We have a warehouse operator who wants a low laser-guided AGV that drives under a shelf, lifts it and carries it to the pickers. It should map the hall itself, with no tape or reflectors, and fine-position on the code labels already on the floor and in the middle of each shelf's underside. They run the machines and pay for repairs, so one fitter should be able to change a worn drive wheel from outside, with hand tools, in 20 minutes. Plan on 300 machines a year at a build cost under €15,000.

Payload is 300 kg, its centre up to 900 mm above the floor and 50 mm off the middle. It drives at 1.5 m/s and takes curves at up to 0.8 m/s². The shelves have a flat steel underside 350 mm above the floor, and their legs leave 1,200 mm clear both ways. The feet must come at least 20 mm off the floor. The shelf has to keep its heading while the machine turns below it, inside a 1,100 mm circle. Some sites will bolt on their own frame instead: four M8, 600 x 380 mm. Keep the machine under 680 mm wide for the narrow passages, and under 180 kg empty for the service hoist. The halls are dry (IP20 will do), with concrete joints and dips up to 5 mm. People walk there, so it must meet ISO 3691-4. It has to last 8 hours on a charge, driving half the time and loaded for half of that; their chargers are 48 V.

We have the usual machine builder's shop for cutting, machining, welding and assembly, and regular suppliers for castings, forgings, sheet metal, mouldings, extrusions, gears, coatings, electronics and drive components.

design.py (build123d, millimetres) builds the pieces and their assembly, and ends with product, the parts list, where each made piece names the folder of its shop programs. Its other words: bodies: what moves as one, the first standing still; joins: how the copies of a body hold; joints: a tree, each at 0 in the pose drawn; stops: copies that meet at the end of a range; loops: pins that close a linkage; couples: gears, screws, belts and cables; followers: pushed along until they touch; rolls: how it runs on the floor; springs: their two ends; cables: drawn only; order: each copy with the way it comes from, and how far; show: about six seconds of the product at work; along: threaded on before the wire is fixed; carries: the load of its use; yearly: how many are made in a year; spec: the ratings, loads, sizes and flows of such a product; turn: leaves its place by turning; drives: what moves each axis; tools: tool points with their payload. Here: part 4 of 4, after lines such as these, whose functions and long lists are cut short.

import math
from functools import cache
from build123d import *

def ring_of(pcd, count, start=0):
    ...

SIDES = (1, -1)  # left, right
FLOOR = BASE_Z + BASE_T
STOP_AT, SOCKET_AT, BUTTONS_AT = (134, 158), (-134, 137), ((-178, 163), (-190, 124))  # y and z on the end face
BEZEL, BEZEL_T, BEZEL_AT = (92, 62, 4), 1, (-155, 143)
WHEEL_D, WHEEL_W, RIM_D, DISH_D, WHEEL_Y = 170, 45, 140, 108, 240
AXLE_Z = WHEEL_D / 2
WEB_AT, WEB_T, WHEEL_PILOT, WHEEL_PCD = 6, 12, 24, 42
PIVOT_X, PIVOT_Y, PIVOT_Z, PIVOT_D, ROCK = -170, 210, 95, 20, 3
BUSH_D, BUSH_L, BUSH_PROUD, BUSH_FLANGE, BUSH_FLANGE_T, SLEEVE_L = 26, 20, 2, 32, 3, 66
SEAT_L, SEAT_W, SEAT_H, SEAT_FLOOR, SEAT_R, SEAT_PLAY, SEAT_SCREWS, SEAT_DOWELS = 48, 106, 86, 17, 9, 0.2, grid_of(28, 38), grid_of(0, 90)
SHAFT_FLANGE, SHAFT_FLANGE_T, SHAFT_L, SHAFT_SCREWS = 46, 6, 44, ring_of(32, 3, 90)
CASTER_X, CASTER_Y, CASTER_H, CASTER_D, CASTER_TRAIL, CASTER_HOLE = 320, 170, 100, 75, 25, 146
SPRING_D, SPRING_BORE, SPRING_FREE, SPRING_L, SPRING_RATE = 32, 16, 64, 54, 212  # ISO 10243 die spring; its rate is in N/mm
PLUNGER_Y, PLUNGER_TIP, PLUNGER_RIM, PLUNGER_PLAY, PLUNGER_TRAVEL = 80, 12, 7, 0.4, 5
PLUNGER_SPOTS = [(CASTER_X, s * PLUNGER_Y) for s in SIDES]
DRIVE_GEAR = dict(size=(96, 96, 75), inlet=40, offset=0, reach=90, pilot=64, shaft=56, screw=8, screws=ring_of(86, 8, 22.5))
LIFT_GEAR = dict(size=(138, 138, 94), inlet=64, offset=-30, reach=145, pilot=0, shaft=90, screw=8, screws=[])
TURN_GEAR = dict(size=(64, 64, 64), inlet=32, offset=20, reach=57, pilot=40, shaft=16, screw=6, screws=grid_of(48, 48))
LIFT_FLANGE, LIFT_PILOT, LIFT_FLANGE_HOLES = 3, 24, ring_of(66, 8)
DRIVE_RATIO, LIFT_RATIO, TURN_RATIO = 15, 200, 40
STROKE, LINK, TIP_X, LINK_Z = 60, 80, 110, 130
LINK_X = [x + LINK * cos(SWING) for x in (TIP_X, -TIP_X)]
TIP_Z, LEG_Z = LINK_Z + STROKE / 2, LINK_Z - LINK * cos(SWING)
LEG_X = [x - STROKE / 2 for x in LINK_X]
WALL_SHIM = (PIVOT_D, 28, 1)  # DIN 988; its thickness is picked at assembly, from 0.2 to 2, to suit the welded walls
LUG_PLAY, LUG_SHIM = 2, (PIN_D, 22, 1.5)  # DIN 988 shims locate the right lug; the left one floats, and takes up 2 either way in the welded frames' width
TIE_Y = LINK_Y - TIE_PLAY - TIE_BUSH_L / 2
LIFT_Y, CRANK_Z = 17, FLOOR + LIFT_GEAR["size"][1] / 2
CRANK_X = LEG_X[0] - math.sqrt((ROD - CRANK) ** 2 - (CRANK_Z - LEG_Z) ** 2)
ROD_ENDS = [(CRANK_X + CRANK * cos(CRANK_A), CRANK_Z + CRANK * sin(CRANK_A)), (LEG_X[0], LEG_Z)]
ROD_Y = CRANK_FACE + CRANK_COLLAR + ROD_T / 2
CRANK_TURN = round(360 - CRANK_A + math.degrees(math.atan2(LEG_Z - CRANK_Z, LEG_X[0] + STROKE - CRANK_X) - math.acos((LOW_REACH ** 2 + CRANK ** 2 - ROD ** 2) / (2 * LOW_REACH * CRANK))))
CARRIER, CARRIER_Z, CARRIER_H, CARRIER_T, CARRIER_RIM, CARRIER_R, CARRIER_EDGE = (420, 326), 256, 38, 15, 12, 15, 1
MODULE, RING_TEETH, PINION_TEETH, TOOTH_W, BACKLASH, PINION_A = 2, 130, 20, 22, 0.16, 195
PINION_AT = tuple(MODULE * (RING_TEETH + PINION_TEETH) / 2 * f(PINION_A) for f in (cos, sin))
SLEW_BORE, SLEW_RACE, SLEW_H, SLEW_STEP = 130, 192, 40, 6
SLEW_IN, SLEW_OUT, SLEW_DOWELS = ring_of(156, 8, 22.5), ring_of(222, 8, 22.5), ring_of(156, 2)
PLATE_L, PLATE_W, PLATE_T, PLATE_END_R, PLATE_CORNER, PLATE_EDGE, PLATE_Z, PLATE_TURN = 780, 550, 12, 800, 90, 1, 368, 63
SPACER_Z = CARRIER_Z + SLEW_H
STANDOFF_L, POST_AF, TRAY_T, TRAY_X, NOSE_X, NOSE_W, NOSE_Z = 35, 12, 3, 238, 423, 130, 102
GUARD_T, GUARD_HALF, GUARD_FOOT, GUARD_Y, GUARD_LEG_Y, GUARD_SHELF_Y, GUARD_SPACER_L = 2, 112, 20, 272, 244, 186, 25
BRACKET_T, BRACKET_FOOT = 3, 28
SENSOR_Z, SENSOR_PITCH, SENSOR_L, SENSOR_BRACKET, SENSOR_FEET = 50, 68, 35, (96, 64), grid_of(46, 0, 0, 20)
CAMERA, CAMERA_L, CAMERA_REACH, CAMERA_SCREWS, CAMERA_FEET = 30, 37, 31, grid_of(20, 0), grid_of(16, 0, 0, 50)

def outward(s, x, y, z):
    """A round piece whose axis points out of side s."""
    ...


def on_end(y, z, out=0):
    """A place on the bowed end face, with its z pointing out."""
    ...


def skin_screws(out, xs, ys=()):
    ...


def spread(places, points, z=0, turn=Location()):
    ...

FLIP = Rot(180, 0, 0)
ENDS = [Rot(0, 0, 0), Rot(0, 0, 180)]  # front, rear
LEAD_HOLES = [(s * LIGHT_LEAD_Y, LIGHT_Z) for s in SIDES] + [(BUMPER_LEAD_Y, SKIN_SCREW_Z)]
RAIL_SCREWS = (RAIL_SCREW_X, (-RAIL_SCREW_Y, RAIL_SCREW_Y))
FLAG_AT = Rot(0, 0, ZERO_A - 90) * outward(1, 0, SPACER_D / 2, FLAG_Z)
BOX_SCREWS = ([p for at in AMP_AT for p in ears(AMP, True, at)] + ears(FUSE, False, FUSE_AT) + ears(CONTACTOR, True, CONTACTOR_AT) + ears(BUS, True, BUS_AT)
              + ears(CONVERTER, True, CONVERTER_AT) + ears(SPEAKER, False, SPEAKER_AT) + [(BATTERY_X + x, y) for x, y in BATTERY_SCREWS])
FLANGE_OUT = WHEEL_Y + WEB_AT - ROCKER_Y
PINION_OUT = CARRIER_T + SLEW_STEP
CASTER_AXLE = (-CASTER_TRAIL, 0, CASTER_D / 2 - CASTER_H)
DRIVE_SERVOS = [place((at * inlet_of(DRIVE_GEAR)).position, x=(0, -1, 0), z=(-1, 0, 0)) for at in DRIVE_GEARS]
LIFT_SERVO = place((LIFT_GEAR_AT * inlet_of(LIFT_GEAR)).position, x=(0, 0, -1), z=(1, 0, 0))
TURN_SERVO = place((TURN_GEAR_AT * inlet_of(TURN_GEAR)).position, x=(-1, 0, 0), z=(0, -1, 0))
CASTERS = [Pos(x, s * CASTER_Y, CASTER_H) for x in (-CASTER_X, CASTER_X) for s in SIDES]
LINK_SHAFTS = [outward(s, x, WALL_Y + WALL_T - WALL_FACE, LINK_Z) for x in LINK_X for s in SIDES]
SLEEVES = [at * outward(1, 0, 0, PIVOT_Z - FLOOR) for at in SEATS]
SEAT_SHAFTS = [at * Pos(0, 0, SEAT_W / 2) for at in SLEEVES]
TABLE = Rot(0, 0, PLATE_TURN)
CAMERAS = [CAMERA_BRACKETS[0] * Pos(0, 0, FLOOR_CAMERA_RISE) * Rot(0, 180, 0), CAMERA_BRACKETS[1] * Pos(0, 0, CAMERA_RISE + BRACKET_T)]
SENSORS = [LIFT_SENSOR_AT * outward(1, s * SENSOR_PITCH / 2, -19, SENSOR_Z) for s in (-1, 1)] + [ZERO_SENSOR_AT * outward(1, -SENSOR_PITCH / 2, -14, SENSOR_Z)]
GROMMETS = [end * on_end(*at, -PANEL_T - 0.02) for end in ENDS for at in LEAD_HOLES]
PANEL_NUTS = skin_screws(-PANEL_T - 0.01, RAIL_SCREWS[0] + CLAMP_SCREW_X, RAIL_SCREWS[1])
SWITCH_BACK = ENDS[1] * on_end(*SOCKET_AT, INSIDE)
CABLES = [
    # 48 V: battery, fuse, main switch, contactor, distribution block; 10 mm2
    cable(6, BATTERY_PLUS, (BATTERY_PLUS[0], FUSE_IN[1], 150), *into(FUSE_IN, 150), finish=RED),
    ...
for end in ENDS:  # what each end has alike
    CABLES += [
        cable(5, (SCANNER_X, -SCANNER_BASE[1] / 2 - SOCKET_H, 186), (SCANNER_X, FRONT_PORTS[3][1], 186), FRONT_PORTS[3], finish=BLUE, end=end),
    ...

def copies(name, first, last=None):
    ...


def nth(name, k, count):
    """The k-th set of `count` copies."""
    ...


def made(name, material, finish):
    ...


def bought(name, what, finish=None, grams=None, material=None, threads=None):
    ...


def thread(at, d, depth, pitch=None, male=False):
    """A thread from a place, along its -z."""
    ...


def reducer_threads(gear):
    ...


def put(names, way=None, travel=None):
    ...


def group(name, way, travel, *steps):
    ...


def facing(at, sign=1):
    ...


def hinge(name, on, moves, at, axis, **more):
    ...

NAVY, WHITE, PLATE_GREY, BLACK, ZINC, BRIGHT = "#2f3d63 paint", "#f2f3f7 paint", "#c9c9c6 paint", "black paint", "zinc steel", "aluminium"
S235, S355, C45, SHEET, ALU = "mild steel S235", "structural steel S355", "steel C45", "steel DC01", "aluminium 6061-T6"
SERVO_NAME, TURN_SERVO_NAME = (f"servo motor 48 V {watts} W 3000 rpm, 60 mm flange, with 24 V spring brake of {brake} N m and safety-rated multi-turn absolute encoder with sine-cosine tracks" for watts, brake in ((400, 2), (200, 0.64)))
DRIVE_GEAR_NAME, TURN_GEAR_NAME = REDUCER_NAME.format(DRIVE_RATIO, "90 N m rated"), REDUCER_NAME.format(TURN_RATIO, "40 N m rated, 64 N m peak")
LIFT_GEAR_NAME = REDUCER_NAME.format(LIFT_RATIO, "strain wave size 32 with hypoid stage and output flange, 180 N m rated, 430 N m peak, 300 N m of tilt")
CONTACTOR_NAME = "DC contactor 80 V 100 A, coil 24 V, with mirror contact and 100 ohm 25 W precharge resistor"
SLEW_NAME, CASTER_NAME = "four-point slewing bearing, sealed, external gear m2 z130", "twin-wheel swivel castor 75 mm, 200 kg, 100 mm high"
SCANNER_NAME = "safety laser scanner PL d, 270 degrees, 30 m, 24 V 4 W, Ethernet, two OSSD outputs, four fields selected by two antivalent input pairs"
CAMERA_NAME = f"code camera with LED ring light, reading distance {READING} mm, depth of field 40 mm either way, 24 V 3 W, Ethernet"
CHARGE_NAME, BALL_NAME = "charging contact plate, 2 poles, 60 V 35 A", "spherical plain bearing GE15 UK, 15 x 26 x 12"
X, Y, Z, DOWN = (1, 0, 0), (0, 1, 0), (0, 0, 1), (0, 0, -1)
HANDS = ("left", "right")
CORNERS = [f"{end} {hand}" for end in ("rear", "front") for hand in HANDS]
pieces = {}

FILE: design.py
for entry in [
    made("Base plate", S235, BLACK), made("Bay wall", S235, BLACK), made("Sill", S235, NAVY),
    made("Pivot seat", ALU, BRIGHT), made("Stop post", S235, BLACK), made("Stop pad", "rubber NBR", "black rubber"),
    made("Short shaft", C45, "nickel"), made("Pivot pin", C45, "nickel"), made("Pivot sleeve", S355, ZINC),
    made("Rocker", S355, ZINC), made("Caster beam", S355, ZINC), made("Caster pad", S235, ZINC),
    made("Wheel centre", ALU, "black anodised aluminium"), made("Tyre", "TPU", "#c8322a rubber"),  # polyurethane of 92 Shore A
    made("Wheel cap", ALU, BRIGHT), made("Cap ring", SHEET, BLACK), made("Wheel guard", SHEET, BLACK),
    made("Link bar", S355, ZINC), made("Lift link", S355, ZINC), made("Drive lever", S355, ZINC), made("Tie rod", S355, ZINC),
    made("Connecting rod", C45, ZINC), made("Crank", C45, ZINC), made("Crank pin", "alloy steel 42CrMo4", "blackened steel"),
    made("Lug pin", C45, "nickel"), made("Tie pin", C45, "nickel"),
    made("Carrier lug", ALU, BRIGHT), made("Carrier", ALU, BRIGHT), made("Pinion", "alloy steel 42CrMo4", "blackened steel"),
    made("Crank guard", SHEET, BLACK), made("Pinion guard", "PA12", "black plastic"),
    made("Hub spacer", ALU, BRIGHT), made("Hub flange", ALU, BRIGHT), made("Top plate", ALU, PLATE_GREY),
    made("Inset", "rubber NBR", "#3a3835 rubber"), made("Hub cap", ALU, "#a4a6a4 anodised aluminium"), made("Shelf pad", ALU, "#a4a6a4 anodised aluminium"), made("Funnel", "aluminium 1050-H14", WHITE),
    made("Deck cover", "ABS", NAVY), made("Waist panel", SHEET, WHITE), made("Arch left", "ABS", NAVY), made("Arch right", "ABS", NAVY),
    made("Bumper rail", "aluminium 6063-T6", BRIGHT), made("End clamp", ALU, BRIGHT), made("Bezel", SHEET, WHITE),
    made("End tray", S235, BLACK), made("Tray post", ALU, BRIGHT), made("Sensor bracket", S235, ZINC), made("Camera bracket", S235, ZINC),
    made("Floor camera bracket", S235, ZINC), made("Stop and light board", "FR4", "green plastic"), made("Plunger", C45, ZINC), made("Plate rib", "aluminium 6063-T6", PLATE_GREY),
    bought("Servo stator", SERVO_NAME, BLACK, 1400), bought("Servo rotor", SERVO_NAME, "steel", 400),
    bought("Turn servo stator", TURN_SERVO_NAME, BLACK, 1050), bought("Turn servo rotor", TURN_SERVO_NAME, "steel", 250),
    bought("Drive reducer case", DRIVE_GEAR_NAME, BRIGHT, 2400, None, reducer_threads(DRIVE_GEAR)),
    bought("Drive reducer input", DRIVE_GEAR_NAME, "steel", 150),
    bought("Drive reducer output", DRIVE_GEAR_NAME, "steel", 1250, None, [thread(at, 8, 17) for at in spread(Location(), ring_of(WHEEL_PCD, 6), FLANGE_OUT)]),
    bought("Lift reducer case", LIFT_GEAR_NAME, BRIGHT, 4800, None, reducer_threads(LIFT_GEAR)),
    bought("Lift reducer input", LIFT_GEAR_NAME, "steel", 150),
    bought("Lift reducer output", LIFT_GEAR_NAME, "steel", 2000, None, [thread(at, 8, 17) for at in spread(Location(), LIFT_FLANGE_HOLES, LIFT_FLANGE)]),
    bought("Turn reducer case", TURN_GEAR_NAME, BRIGHT, 1300, None, reducer_threads(TURN_GEAR)),
    bought("Turn reducer input", TURN_GEAR_NAME, "steel", 100),
    bought("Turn reducer output", TURN_GEAR_NAME, "steel", 250, None, [thread(Pos(0, 0, PINION_OUT + TOOTH_W - 0.5), 6, 17)]),
    bought("Slewing inner ring", SLEW_NAME, "blackened steel", 4100, "steel"),
    bought("Slewing outer ring", SLEW_NAME, "blackened steel", 5400, "steel", [thread(at, 8, 18) for at in spread(Location(), SLEW_OUT, SLEW_H)]),
    bought("Caster plate", CASTER_NAME, ZINC, 550), bought("Caster fork", CASTER_NAME, ZINC, 330), bought("Caster wheels", CASTER_NAME, "#c8322a plastic", 380),
    bought("Pivot bush", "sintered bronze bush ISO 2795 20 x 26 x 20", "bronze", None, "sintered bronze"),
    bought("Flanged bush", "sintered bronze bush ISO 2795 20 x 26 x 20, with flange 32 x 3", "bronze", None, "sintered bronze"),
    bought("Lug bush", "sintered bronze bush ISO 2795 16 x 20 x 20", "bronze", None, "sintered bronze"),
    bought("Rod bush", "sintered bronze bush ISO 2795 16 x 20 x 12", "bronze", None, "sintered bronze"),
    *[bought(name, "shim ring DIN 988 {} x {} x {}".format(*size), "steel", None, "steel") for name, size in (("Wall shim", WALL_SHIM), ("Lug shim", LUG_SHIM))],
    bought("Beam spring", f"die spring ISO 10243, heavy load, {SPRING_D} x {SPRING_BORE}, free length {SPRING_FREE} mm, {SPRING_RATE} N/mm", "red paint", 140, "spring steel"),
    bought("Rod bearing ball", BALL_NAME, "steel", 12), bought("Rod bearing ring", BALL_NAME, "steel", 13),
    bought("Battery", "lithium-ion NMC battery pack 48 V 30 Ah, 1400 Wh, 13S6P of 5 Ah 21700 cells, with BMS protection, switched charge inputs, thermistor and CAN", "#30343a paint", 8500),
    bought("Servo drive", "servo drive 48 V, 15 A, 30 A peak, CAN, two-channel safe torque off and safe brake control, 24 V input for logic and brake output, "
           "isolated brake release input, sine-cosine encoder pass-through", "#3c4046 paint", 320),
    bought("Main fuse", "fuse holder with fuse 58 V 60 A", "black plastic", 70),
    bought("Contactor", CONTACTOR_NAME, "black plastic", 220), bought("Precharge resistor", CONTACTOR_NAME, BRIGHT, 15),
    bought("Safety controller", "safety controller PL e, 24 V 4 W, two-channel inputs, timed outputs with test pulses, plus and minus switching output of 2 A, 8k2 edge input, "
           "speed and direction monitor for two sine-cosine encoders, safe link, CAN", "#e8c21c plastic", 180),
    bought("Distribution block", "fused distribution block, 58 V, ways of 25, 25 and 7.5 A", "grey plastic", 130),
    bought("Converter", "DC-DC converter 48 V to 24 V, 8 A, two fused outputs", BRIGHT, 380), bought("Speaker", "voice speaker 24 V 5 W", "black plastic", 110),
    bought("Controller", "fanless AGV controller 24 V 20 W, with inertial unit, CAN and Ethernet", "#3c4046 paint", 650),
    bought("Network unit", "Ethernet switch and Wi-Fi client with built-in aerials, 24 V 6 W", "#3c4046 paint", 450),
    bought("Scanner base", SCANNER_NAME, BLACK, 220), bought("Scanner window", SCANNER_NAME, "#c01818 plastic", 110), bought("Scanner cap", SCANNER_NAME, "black plastic", 30),
    bought("Depth camera", "depth camera 24 V 4 W, Ethernet", "black plastic", 200),
    bought("Code camera", CAMERA_NAME, BLACK, 70, None, [thread(at, 3, 7) for at in spread(Location(), CAMERA_SCREWS, 0, FLIP)]),
    bought("Ring light", CAMERA_NAME, "white plastic", 12),
    bought("Charge block", CHARGE_NAME, "black plastic", 80), bought("Charge contact", CHARGE_NAME, "copper", 25),
    bought("Sensor", "inductive sensor M12 x 1, 24 V, PNP, 4 mm", "nickel", 25, None, [thread(Pos(0, 0, SENSOR_L - 5), 12, SENSOR_L - 5, 1, True)]),
    bought("Stop button", "one-piece emergency stop 40 mm, 2 NC, 24 V 3 A, for a 22 mm hole", "#e0392c plastic", 45, None, [thread(Location(), 22, 14, 1, True)]),
    bought("Charge socket", "charging socket 60 V 20 A with cap, for a 22 mm hole", "grey plastic", 40, None, [thread(Location(), 22, 14, 1, True)]),
    bought("Ring nut", "ring nut M22 x 1", "black plastic", 3, None, [thread(Pos(0, 0, 5), 22, 5, 1)]),
    bought("Main switch knob", "rotary knob, for a 22 mm hole", "black plastic", 25, None, [thread(Location(), 22, 14, 1, True)]),
    bought("Main switch", "battery isolating switch 60 V 63 A, with ring nut", "black plastic", 130, None, [thread(Location(), 22, 13, 1)]),
    bought("Push button", "push button 12 mm, 2 NO, 24 V 2 A", "stainless steel", 8, None, [thread(Location(), 12, 14, 1, True)]),
    bought("Contact strip", "safety edge, hollow EPDM profile with 8k2 end resistor, 24 V", "black rubber", 230, "rubber EPDM"),
    bought("Corner light", "side-bend silicone LED strip 24 V 2 W", "#e4f4ee plastic", 20, "silicone"),
    bought("Grommet", "push-in cable sleeve 6 x 3.2, with flange", "black rubber", None, "rubber EPDM"),
    *[bought(name, f"hexagon spacer M5 x {length}, male-female", "nickel", grams, "brass", [thread(Pos(0, 0, length), 5, 14), thread(Location(), 5, 10, None, True)])
      for name, length, grams in (("Deck spacer", STANDOFF_L, 18), ("Guard spacer", GUARD_SPACER_L, 13))],
    bought("Pinion washer", "thick washer DIN 440 6.6 x 22 x 2", ZINC, None, "steel"),
    *[bought(name, what, "blackened steel") for name, what in (("Plate screw", "ISO10642 M8x25"), ("Lug screw", "ISO4762 M8x20"))],
    *[bought(name, what) for name, what in {
        "Base screw": "ISO10642 M8x20", "Shaft screw": "ISO10642 M5x12", "Caster screw": "ISO4762 M8x14", "Reducer screw": "ISO4762 M8x30",
        "Servo screw": "ISO4762 M5x16", "Wheel screw": "ISO4762 M8x25", "Cap screw": "ISO7380 M4x10", "Crank screw": "ISO4762 M8x25",
        "Seat screw": "ISO4762 M8x25", "Short dowel": "ISO2338 6x16", "Pivot screw": "ISO10642 M5x16", "Plunger screw": "ISO10642 M8x35", "Rib screw": "ISO10642 M4x20",
        "Clip": "DIN6799 12", "Turn reducer screw": "ISO4762 M6x20", "Pinion screw": "ISO4762 M6x16", "Dowel": "ISO2338 6x20",
        "Slewing screw": "ISO4762 M8x40", "Zero flag screw": "ISO4762 M6x12", "Hub screw": "ISO4762 M8x65", "Pad screw": "ISO4762 M8x16",
        "Hub cap screw": "ISO4762 M5x20", "Camera screw": "ISO4762 M3x8", "Sensor nut": "ISO4035 M12x1", "Button nut": "ISO4035 M12x1",
        "Bracket screw": "ISO4762 M5x10", "Carrier bracket screw": "ISO4762 M5x16", "Unit screw": "ISO4762 M5x10", "Guard screw": "ISO4762 M5x10",
        "Post screw": "ISO10642 M5x16", "Standoff": "STANDOFF M3x10", "Board screw": "ISO4762 M3x8", "Computer screw": "ISO4762 M5x8",
        "Scanner screw": "ISO4762 M4x30", "Nose screw": "ISO10642 M4x12", "Arch screw": "TAPPING 2.9x9.5", "Rail screw": "ISO7380 M4x10",
        "Clamp screw": "ISO10642 M4x16", "Deck screw": "ISO7380 M5x12", "Pinion guard screw": "ISO4762 M5x20",
        "Panel nut": "CLINCH M4", "Scanner nut": "CLINCH M4", "Nose nut": "CLINCH M4", "Computer nut": "CLINCH M5", "Spacer nut": "CLINCH M5"}.items()],
]:
    pieces |= entry
pieces["Sensor bracket"]["threads"] = [thread(outward(1, s * SENSOR_PITCH / 2, BRACKET_T, SENSOR_Z), 12, BRACKET_T, 1) for s in SIDES]
for name in ("Deck screw", "Pad screw", "Cap screw", "Clamp screw"):
    pieces[name]["finish"] = "stainless steel"


def caster_mount(k):
    return [f"Caster pad-{k}", f"Caster plate-{k}", *nth("Caster screw", k, 4)]


def pivot(k):
    return [f"Pivot sleeve-{k}", *nth("Flanged bush", k, 2)]


def link_frame(k):
    return [f"Link bar-{k}", *[c for name in ("Lift link", "Pivot bush", "Lug pin", "Tie pin", "Clip") for c in nth(name, k, 2)], *nth("Clip", k + 2, 2), f"Lug shim-{k}", f"Lug shim-{k + 2}"]


bodies = {"frame": ["Base plate-1"]}
joints, couples, drives, stops = [], [], [], []
# The floor under their two wheels sets the rockers and the beam
for k, (hand, s) in enumerate(zip(HANDS, SIDES), 1):
    bodies[f"{hand} rocker"] = [f"Rocker-{k}", *pivot(k), *caster_mount(k), f"Drive reducer case-{k}", *nth("Reducer screw", k, 8), f"Servo stator-{k}", *nth("Servo screw", k, 4)]
    bodies[f"{hand} wheel"] = [*[f"{name}-{k}" for name in ("Drive reducer output", "Wheel centre", "Tyre", "Wheel cap", "Cap ring")], *nth("Wheel screw", k, 6), *nth("Cap screw", k, 8)]
    bodies[f"{hand} rotor"] = [f"Servo rotor-{k}", f"Drive reducer input-{k}"]
    bodies[f"{hand} tie rod"] = [f"Tie rod-{k}", *nth("Rod bush", k, 2)]
    joints += [hinge(f"{hand} rocker", "frame", f"{hand} rocker", (PIVOT_X, s * PIVOT_Y, PIVOT_Z), Y, range=[-ROCK, ROCK], holds_by="load"),
               hinge(f"{hand} wheel", f"{hand} rocker", f"{hand} wheel", (0, s * (WHEEL_Y + WHEEL_W / 2), AXLE_Z), Y),
               hinge(f"{hand} rotor", f"{hand} rocker", f"{hand} rotor", DRIVE_SERVOS[k - 1].position, X)]
    couples += [{"follows": f"{hand} rotor", "drive": f"{hand} wheel", "ratio": s * DRIVE_RATIO, "between": [f"Drive reducer input-{k}", f"Drive reducer output-{k}"], "unit": True}]
    drives += [{"joint": f"{hand} wheel", "by": [f"Servo stator-{k}", f"Servo rotor-{k}"], "rated": 17, "peak": 45, "speed": 1011, "brake": True}]
    stops += [{"joint": f"{hand} rocker", "at": a, "between": pair}
              for a, pair in ((-ROCK, [f"Caster pad-{k}", f"Stop pad-{k}"]), (ROCK, [f"Rocker-{k}", f"Stop pad-{k + 4}"]))]
bodies["caster beam"] = ["Caster beam-1", *pivot(3), *caster_mount(3), *caster_mount(4)]
joints += [hinge("caster beam", "frame", "caster beam", (CASTER_X, 0, PIVOT_Z), X, range=[-ROCK, ROCK], holds_by="load")]
stops += [{"joint": "caster beam", "at": a, "between": ["Caster beam-1", pad]} for a, pad in zip((-ROCK, ROCK), copies("Stop pad", 3, 4))]
followers, springs = [], []
for k, (hand, spot) in enumerate(zip(HANDS, PLUNGER_SPOTS), 1):
    name, under_head = f"{hand} plunger", [*spot, FLOOR + SPRING_L]
    bodies[name] = [f"Plunger-{k}", f"Plunger screw-{k}"]
    joints += [{"name": name, "type": "slide", "on": "frame", "moves": name, "at": under_head, "axis": list(Z), "range": [-PLUNGER_TRAVEL, 0]}]
    stops += [{"joint": name, "at": at, "between": [copy, "Base plate-1"]} for at, copy in zip((-PLUNGER_TRAVEL, 0), bodies[name])]
    followers += [{"joint": name, "between": [f"Plunger-{k}", f"Caster pad-{k + 2}"], "toward": 1}]
    springs += [{"copy": f"Beam spring-{k}", "from": ["frame", [*spot, FLOOR]], "to": [name, under_head]}]
for k, (corner, carrier) in enumerate(zip(CORNERS, ("left rocker", "right rocker", "caster beam", "caster beam")), 1):
    bodies[f"{corner} fork"], bodies[f"{corner} caster"] = [f"Caster fork-{k}"], [f"Caster wheels-{k}"]
    joints += [hinge(f"{corner} swivel", carrier, f"{corner} fork", CASTERS[k - 1].position, Z),
               hinge(f"{corner} caster", f"{corner} fork", f"{corner} caster", (CASTERS[k - 1] * Pos(CASTER_AXLE)).position, Y)]
bodies |= {
    "lift rotor": ["Servo rotor-3", "Lift reducer input-1"],
    "crank": ["Lift reducer output-1", "Crank-1", *copies("Crank screw", 1, 7), "Crank pin-1", "Rod bearing ball-1", "Clip-9"],
    "connecting rod": ["Connecting rod-1", *copies("Rod bearing ring", 1, 2)],
    "front links": [*link_frame(1), "Drive lever-1", "Crank pin-2", "Rod bearing ball-2", "Clip-10"],
    "rear links": link_frame(2),
    "carrier": ["Carrier-1", *copies("Carrier lug", 1, 2), *copies("Lug bush", 1, 4), *copies("Short dowel", 9, 10), *copies("Lug screw", 1, 8),
                "Turn reducer case-1", *copies("Turn reducer screw", 1, 4),
                "Turn servo stator-1", *nth("Servo screw", 4, 4), "Slewing inner ring-1", *copies("Dowel", 1, 2), *copies("Slewing screw", 1, 8), "Camera bracket-1",
                "Code camera-2", "Ring light-2", *nth("Camera screw", 2, 2), "Sensor bracket-2", "Sensor-3", "Sensor nut-3", *copies("Carrier bracket screw", 1, 4),
                "Pinion guard-1", *copies("Pinion guard screw", 1, 2)],
    "turn rotor": ["Turn servo rotor-1", "Turn reducer input-1"],
    "pinion": ["Turn reducer output-1", "Pinion-1", "Pinion washer-1", "Pinion screw-1"],
    "turntable": ["Top plate-1", "Slewing outer ring-1", "Hub spacer-1", "Zero flag screw-1", "Hub flange-1", *copies("Hub screw", 1, 8), *copies("Plate screw", 1, 8),
                  *copies("Short dowel", 11, 12), *copies("Shelf pad", 1, 4), *copies("Pad screw", 1, 4), *copies("Plate rib", 1, 2), *copies("Rib screw", 1, 8), "Inset-1", "Hub cap-1", "Funnel-1", *copies("Hub cap screw", 1, 4)],
}
joints += [
    hinge("lift", "frame", "crank", (CRANK_X, LIFT_Y, CRANK_Z), Y, range=[-CRANK_TURN, 0]),  # lowers the plate by the 60 mm stroke
    hinge("lift rotor", "frame", "lift rotor", LIFT_SERVO.position, X),
    hinge("crank pin", "crank", "connecting rod", (ROD_ENDS[0][0], ROD_Y, ROD_ENDS[0][1]), Y),  # the rod's spherical bearings work as hinges
    hinge("front links", "frame", "front links", (LINK_X[0], 0, LINK_Z), Y),
    hinge("rear links", "frame", "rear links", (LINK_X[1], 0, LINK_Z), Y),
    *[hinge(f"{hand} tie rod", "front links", f"{hand} tie rod", (LEG_X[0], s * TIE_Y, LEG_Z), Y) for hand, s in zip(HANDS, SIDES)],
    hinge("carrier", "front links", "carrier", (TIP_X, 0, TIP_Z), Y),
    hinge("turn", "carrier", "turntable", (0, 0, SPACER_Z), Z),
    hinge("pinion", "carrier", "pinion", (*PINION_AT, CARRIER_Z), Z),
    hinge("turn rotor", "carrier", "turn rotor", TURN_SERVO.position, Y),
]
loops = [{"between": ["connecting rod", "front links"], "at": [LEG_X[0], ROD_Y, LEG_Z], "axis": Y},
         *[{"between": [f"{hand} tie rod", "rear links"], "at": [LEG_X[1], s * TIE_Y, LEG_Z], "axis": Y} for hand, s in zip(HANDS, SIDES)],
         {"between": ["carrier", "rear links"], "at": [-TIP_X, 0, TIP_Z], "axis": Y}]
couples += [{"follows": "lift rotor", "drive": "lift", "ratio": LIFT_RATIO, "between": ["Lift reducer input-1", "Lift reducer output-1"], "unit": True},
            {"follows": "pinion", "drive": "turn", "ratio": -RING_TEETH / PINION_TEETH, "between": ["Pinion-1", "Slewing outer ring-1"]},
            {"follows": "turn rotor", "drive": "pinion", "ratio": TURN_RATIO, "between": ["Turn reducer input-1", "Turn reducer output-1"], "unit": True}]
# 1.27 N m x 200 x 0.75 at the crank, where 300 kg ask 120 with friction; 0.64 N m x 260 x 0.7 at the plate. The drives limit the peaks.
# The brakes put 400 N m on the lift reducer and 26 N m on the turn reducer, both within their peak ratings.
drives += [{"joint": "lift", "by": ["Servo stator-3", "Servo rotor-3"], "rated": 180, "peak": 260, "speed": 36, "brake": True},
           {"joint": "turn", "by": ["Turn servo stator-1", "Turn servo rotor-1"], "rated": 110, "peak": 200, "speed": 60, "brake": True}]


def pairs(firsts, seconds, how):
    return [[a, b, how] for a, b in zip(firsts, seconds)]


def twice(names):
    return [n for n in names for _ in range(2)]


CLINCHED = [("Standoff", 4, "End tray"), ("Scanner nut", 4, "End tray"), ("Nose nut", 2, "End tray"), ("Computer nut", 4, "End tray"),
            ("Spacer nut", 2, "Wheel guard"), ("Panel nut", len(PANEL_NUTS), "Waist panel")]
# The welds are MAG fillets, but for the sills, which are stitched to the base's edge from below.
# Every screw of the wheels, suspension, lift and turntable goes in with medium-strength threadlocker.
joins = [
    *pairs(copies("Bay wall", 1, 2) + copies("Stop post", 1, 6) + copies("Sill", 1, 2), 10 * ["Base plate-1"], "weld"),
    *pairs(copies("Caster pad", 1, 4) + copies("Pivot sleeve", 1, 3), ["Rocker-1", "Rocker-2", "Caster beam-1", "Caster beam-1", "Rocker-1", "Rocker-2", "Caster beam-1"], "weld"),
    *pairs(copies("Lift link", 1, 4) + ["Drive lever-1"], [*twice(copies("Link bar", 1, 2)), "Link bar-1"], "weld"),
    *pairs(copies("Pivot bush", 1, 4) + copies("Flanged bush", 1, 6), twice(copies("Link bar", 1, 2) + copies("Pivot sleeve", 1, 3)), "press"),
    *pairs(copies("Lug pin", 1, 4) + copies("Tie pin", 1, 4), 2 * copies("Lift link", 1, 4), "press"),
    *pairs(copies("Rod bush", 1, 4), twice(copies("Tie rod", 1, 2)), "press"),
    *pairs(copies("Lug bush", 1, 4), twice(copies("Carrier lug", 1, 2)), "press"),
    *pairs(copies("Crank pin", 1, 2) + copies("Rod bearing ring", 1, 2), ["Crank-1", "Drive lever-1", *twice(["Connecting rod-1"])], "press"),
    *pairs(copies("Clip", 1, 10), copies("Lug pin", 1, 4) + copies("Tie pin", 1, 4) + copies("Crank pin", 1, 2), "snap"),
    *pairs(copies("Dowel", 1, 2), 2 * ["Slewing inner ring-1"], "press"),  # m6 in H7, a light drive fit
    *pairs(copies("Short dowel", 1, 12), 8 * ["Base plate-1"] + copies("Carrier lug", 1, 2) + 2 * ["Hub flange-1"], "press"),
    *[[nut, f"{sheet}-{k}", "press"] for name, count, sheet in CLINCHED for k in (1, 2) for nut in nth(name, k, count)],
    *pairs(copies("Tyre", 1, 2), copies("Wheel centre", 1, 2), "overmould"),
    *pairs(copies("Stop pad", 1, 6), copies("Stop post", 1, 6), "glue"),
    *pairs(copies("Contact strip", 1, 2), copies("Bumper rail", 1, 2), "snap"),
    *pairs(copies("Corner light", 1, 4), twice(copies("Sill", 1, 2)), "glue"),
    *pairs(copies("Charge contact", 1, 2), 2 * ["Charge block-1"], "press"),  # their maker moulds them in
    *pairs(copies("Grommet", 1, 6), [panel for panel in copies("Waist panel", 1, 2) for _ in LEAD_HOLES], "press"),
    ["Inset-1", "Top plate-1", "glue"],
]


def gearmotor(reducer, k, servo, n, at, screws):
    """Steps that put a servo on its reducer."""
    return [put([f"{reducer} reducer {part}-{k}" for part in ("case", "input", "output")]),
            put([f"{servo} stator-{n}", f"{servo} rotor-{n}"], facing(at, -1), 40), put(nth("Servo screw", screws, 4), facing(at, -1), 20)]


def caster_steps(k):
    return [put([f"Caster {part}-{k}" for part in ("plate", "fork", "wheels")], DOWN, 20), put(nth("Caster screw", k, 4), DOWN, 20)]


def shaft_steps(k):
    way = facing(LINK_SHAFTS[k - 1])
    return [put(f"Wall shim-{k}", Z, 45), put(f"Short shaft-{k}", way, SHAFT_L + 2), put(nth("Shaft screw", k, 3), way, 18)]


def pin_steps(k):
    way = facing(SEAT_SHAFTS[k - 1])
    return [put(f"Pivot pin-{k}", way, SEAT_W + 2), put(nth("Pivot screw", k, 3), way, 18)]


def camera_steps(k, bracket):
    way = facing(CAMERAS[k - 1])
    return [put(bracket), put([f"Code camera-{k}", f"Ring light-{k}"], way, 20), put(nth("Camera screw", k, 2), [-v for v in way], 10)]


def pivot_steps(k, pads):
    """Sleeve and caster pads are welded on, then the bushes are pressed in."""
    sleeve, *bushes = pivot(k)
    return [put(sleeve, facing(SLEEVES[k - 1]), SLEEVE_L), put(pads, DOWN, 20), *[put(bush, facing(SLEEVES[k - 1], s), 25) for bush, s in zip(bushes, SIDES)]]


def sensor_steps(first, last):
    way = facing(SENSORS[first - 1])
    return [put(copies("Sensor", first, last), way, 25), put(copies("Sensor nut", first, last), way, 20)]


def link_steps(k):
    """One welded link frame, with its bushes and pins."""
    steps = [put(f"Link bar-{k}")]
    if k == 1:
        steps += [put("Drive lever-1", Y, 110)]
    for name, travel in (("Lift link", 30), ("Pivot bush", 25), ("Lug pin", 45), ("Tie pin", 35)):
        if (name, k) == ("Tie pin", 1):
            steps += [put("Crank pin-2", Y, 25)]
        steps += [put(copy, (0, s, 0), travel) for copy, s in zip(nth(name, k, 2), SIDES)]
    return steps


def bushed(name, piece, bushes, way, travel):
    return group(name, way, travel, put(piece), put(bushes, Y, 25))


order = [put("Base plate-1"), put(copies("Bay wall", 1, 2), Z, 20), put(copies("Stop post", 1, 6), Z, 20), put("Sill-1", Z, 60), put("Sill-2", Z, 60),
         put(copies("Stop pad", 1, 6), Z, 20), put(copies("Short dowel", 1, 8), Z, 20), put(copies("Pivot seat", 1, 3), Z, 60), put(copies("Seat screw", 1, 12), Z, 100),
         *group("lift drive", Z, 140, *gearmotor("Lift", 1, "Servo", 3, LIFT_SERVO, 3),
                *group("crank", Y, 30, put("Crank-1"), put("Crank pin-1", Y, 30)), put(copies("Crank screw", 1, 7), Y, 30)),
         put(copies("Tray post", 1, 8), Z, 150), put(copies("Beam spring", 1, 2), Z, 60), put(copies("Plunger", 1, 2), Z, 60),
         put(copies("Base screw", 1, 6) + copies("Post screw", 1, 8) + copies("Plunger screw", 1, 2), DOWN, 40),
         *group("floor camera", Z, 130, *camera_steps(1, "Floor camera bracket-1")), put("Sensor bracket-1", Z, 70), put(copies("Bracket screw", 1, 4), Z, 15)]
linkage = [*link_steps(1), *bushed("left tie rod", "Tie rod-1", nth("Rod bush", 1, 2), (0, -1, 0), 20), *group("rear links", Y, 20, *link_steps(2)),
           *bushed("right tie rod", "Tie rod-2", nth("Rod bush", 2, 2), Y, 20), put(copies("Lug shim", 1, 2), Y, 30)]
for k, s in enumerate(SIDES, 1):
    linkage += group(f"lug {k}", (0, -s, 0), 30, put(f"Carrier lug-{k}"), put(nth("Lug bush", k, 2), Y, 25), put(f"Short dowel-{k + 8}", Z, 20))
order += [{"group": "linkage", "steps": [*linkage, put(copies("Lug shim", 3, 4), Y, 10), put(copies("Clip", 1, 8), Z, 20)]}, {"put": ["@linkage"], "path": [[6, 0, 36], [0, 0, 120]]}, *sensor_steps(1, 2)]
order += [step for k in (1, 2, 3, 4) for step in shaft_steps(k)]
order += [{"group": "rod", "steps": [put("Connecting rod-1"), *[put([f"Rod bearing ring-{k}", f"Rod bearing ball-{k}"], Y, 15) for k in (1, 2)]]},
          {"put": ["@rod"], "path": [[0, 19, 0], [-15, 0, 0], [0, 0, 150]]}, put(copies("Clip", 9, 10), Z, 20), put("Crank guard-1", Z, 130), put(copies("Guard screw", 9, 10), Z, 140)]
for k, s in enumerate(SIDES, 1):
    order += group(f"rocker {k}", Z, 170, put(f"Rocker-{k}"), *pivot_steps(k, f"Caster pad-{k}"), *caster_steps(k),
                   *group(f"drive {k}", (0, -s, 0), 40, *gearmotor("Drive", k, "Servo", k, DRIVE_SERVOS[k - 1], k)), put(nth("Reducer screw", k, 8), (0, s, 0), 35))
    order += pin_steps(k)
order += [*group("beam", Z, 170, put("Caster beam-1"), *pivot_steps(3, copies("Caster pad", 3, 4)), *caster_steps(3), *caster_steps(4)), *pin_steps(3)]
order += [put(["Battery-1", *copies("Servo drive", 1, 4), "Main fuse-1", "Distribution block-1", "Converter-1", "Speaker-1"], Z, 170), put(["Contactor-1", "Precharge resistor-1"], Z, 170),
          put(copies("Unit screw", 1, len(BOX_SCREWS)), Z, 220),
          *[step for k in (1, 2) for step in group(f"guard {k}", Z, 170, put(f"Wheel guard-{k}"), put(nth("Spacer nut", k, 2), DOWN, 10))], put(copies("Guard screw", 1, 8), Z, 15)]
for k, (s, computer_name, nose) in enumerate(((1, "Controller-1", ["Depth camera-1"]), (-1, "Network unit-1", ["Charge block-1", *copies("Charge contact", 1, 2)])), 1):
    order += group(f"tray {k}", Z, 100, put(f"End tray-{k}"), put(nth("Standoff", k, 4) + nth("Scanner nut", k, 4) + nth("Computer nut", k, 4), DOWN, 15),
                   put(nth("Nose nut", k, 2), (-s, 0, 0), 10), put(f"Stop and light board-{k}", Z, 20), put(nth("Board screw", k, 4), Z, 10),
                   put([computer_name, f"Safety controller-{k}"], Z, 20), put(nth("Computer screw", k, 4), Z, 12),
                   put([f"Scanner {part}-{k}" for part in ("base", "window", "cap")], Z, 20), put(nth("Scanner screw", k, 4), Z, 35),
                   put(nose, (s, 0, 0), 40), put(nth("Nose screw", k, 2), (s, 0, 0), 15))
order += [put(copies("Deck spacer", 1, 8) + copies("Guard spacer", 1, 4), Z, 15)]
order += [*group("carrier", Z, 120, put("Carrier-1"), *group("turn drive", DOWN, 50, *gearmotor("Turn", 1, "Turn servo", 1, TURN_SERVO, 4)),
                 put(copies("Turn reducer screw", 1, 4), Z, 25)), put(copies("Lug screw", 1, 8), Z, 25),
          *group("slewing ring", Z, 60, put(["Slewing inner ring-1", "Slewing outer ring-1"]), put(copies("Dowel", 1, 2), DOWN, 20)), put(copies("Slewing screw", 1, 8), Z, 45),
          put("Pinion-1", Z, 30), put("Pinion washer-1", Z, 15), put("Pinion screw-1", Z, 20),
          put("Pinion guard-1", Z, 50), put(copies("Pinion guard screw", 1, 2), Z, 45), *group("shelf camera", Z, 60, *camera_steps(2, "Camera bracket-1")),
          *group("zero sensor", Z, 60, put("Sensor bracket-2"), *sensor_steps(3, 3)), put(copies("Carrier bracket screw", 1, 4), Z, 100)]
for k, (end, s) in enumerate(zip(ENDS, SIDES), 1):
    nuts = [put(copy, facing(end * at, -1), 10) for copy, at in zip(nth("Panel nut", k, len(PANEL_NUTS)), PANEL_NUTS)]
    order += group(f"panel {k}", Z, 180, put(f"Waist panel-{k}"), *nuts, put(f"Arch left-{k}", (0, s, 0), 15), put(f"Arch right-{k}", (0, -s, 0), 15),
                   put(nth("Arch screw", 2 * k - 1, 2), (0, -s, 0), 12), put(nth("Arch screw", 2 * k, 2), (0, s, 0), 12))
    order += [put(copy, facing(at, -1), 7) for copy, at in zip(nth("Grommet", k, 3), GROMMETS[3 * k - 3:])]
    order += [put(f"Bumper rail-{k}", (s, 0, 0), 320)]
    order += [put(copy, facing(end * at), 12) for copy, at in zip(nth("Rail screw", k, 6), skin_screws(0, *RAIL_SCREWS))]
    order += [put(f"Contact strip-{k}", (s, 0, 0), 320)]
    for n, side in zip((2 * k - 1, 2 * k), SIDES):
        order += [put(f"End clamp-{n}", (0, s * side, 0), 20), put(nth("Clamp screw", n, 2), (0, s * side, 0), 25), put(f"Corner light-{n}", (0.6 * s, 0.8 * s * side, 0), 20)]
    order += [put(f"Bezel-{k}", facing(end * on_end(*BEZEL_AT)), 20)]
    fittings = [(f"Stop button-{k}", f"Ring nut-{k}", STOP_AT, 35), *zip(nth("Push button", k, 2), nth("Button nut", k, 2), BUTTONS_AT, (19, 19))]
    for outer, inner, at, travel in fittings + [("Charge socket-1", "Ring nut-3", SOCKET_AT, 35)] * (k == 1):
        order += [put(outer, facing(end * on_end(*at)), 40), put(inner, facing(end * on_end(*at), -1), travel)]
order += [put("Main switch-1", Z, 90), put("Main switch knob-1", facing(SWITCH_BACK), 20)]
for k, s in enumerate(SIDES, 1):  # the tyre is moulded onto its centre
    order += [*group(f"wheel {k}", (0, s, 0), 60, put(f"Wheel centre-{k}"), put(f"Tyre-{k}", (0, s, 0), 50)), put(nth("Wheel screw", k, 6), (0, s, 0), 40),
              put(f"Wheel cap-{k}", (0, s, 0), 15), put(f"Cap ring-{k}", (0, s, 0), 15), put(nth("Cap screw", k, 8), (0, s, 0), 15)]
order += [put(copies("Deck cover", 1, 2), Z, 170), put(copies("Deck screw", 1, 12), Z, 15),
          *group("spacer", Z, 70, put("Hub spacer-1"), put("Zero flag screw-1", facing(TABLE * FLAG_AT), 15)),
          put("Hub flange-1", Z, 30), put(copies("Hub screw", 1, 8), Z, 70), put(copies("Short dowel", 11, 12), Z, 20),
          *group("plate", Z, 60, put("Top plate-1"), put("Inset-1", Z, 10), put(copies("Shelf pad", 1, 4), Z, 20), put(copies("Pad screw", 1, 4), Z, 30), put("Funnel-1", Z, 40), put("Hub cap-1", Z, 20),
                 put(copies("Plate rib", 1, 2), DOWN, 20), put(copies("Hub cap screw", 1, 4) + copies("Rib screw", 1, 8), DOWN, 25)),
          put(copies("Plate screw", 1, 8), Z, 30)]

# Load chart: the payload's centre lies at most 900 above the floor and 50 off the turntable's axis. The front safety controller allows curves up to 0.8 m/s2, a radius of 2.8 m at full speed.
# With the payload centred, a wheel lifts at 2.6 m/s2 sideways and 2.9 rearward, where the drives give 2.3; at rest, 260 off to one side.
# With all the limits at once and a stop on the spring brakes, one lifts at 1.2 m/s2; at 0.8 the inner drive wheel keeps 440 of its 750 N, and a front caster carries 165 kg.
PAYLOAD, LOAD_Z, LOAD_OFFSET, CURVE = 300, 900, 50, 0.8
product = {
    "name": "Laser SLAM lifting AGV",
    "yearly": 300,
    "pieces": pieces,
    "bodies": bodies,
    "joins": joins,
    "joints": joints,
    "stops": stops,
    "loops": loops,
    "couples": couples,
    "followers": followers,
    "springs": springs,
    "drives": drives,
    "tools": [{"on": "Top plate-1", "at": [0, 0, PLATE_Z], "payload_kg": PAYLOAD}],
    "rolls": {"along": X, "wheels": [[f"{hand} wheel", f"Tyre-{k}"] for k, hand in enumerate(HANDS, 1)] + [[f"{corner} caster", f"Caster wheels-{k}"] for k, corner in enumerate(CORNERS, 1)]},
    "carries": [{"on": ["Top plate-1"], "newtons": 9.81 * PAYLOAD}],
    "cables": CABLES,
    "order": order,
    "show": [{"move": {"turn": -PLATE_TURN, "lift": -CRANK_TURN}, "seconds": 1.5}, {"move": {"roll": 450}, "seconds": 1.3}, {"move": {"lift": 0}, "seconds": 1.3},
             {"move": {"turn": 180 - PLATE_TURN}, "seconds": 1.6}, {"move": {"roll": 900}, "seconds": 1.3}],
    "spec": {"grams": 150000, "volts": 48, "run_hours": 8, "ip": 20,
             "load_chart": {"payload_kg": PAYLOAD, "centre_height_mm": LOAD_Z, "centre_offset_mm": LOAD_OFFSET, "curve_m_s2": CURVE},
             "loads": [{"joint": "lift", "newton_metres": 120}, {"joint": "turn", "newton_metres": 110}]},
}
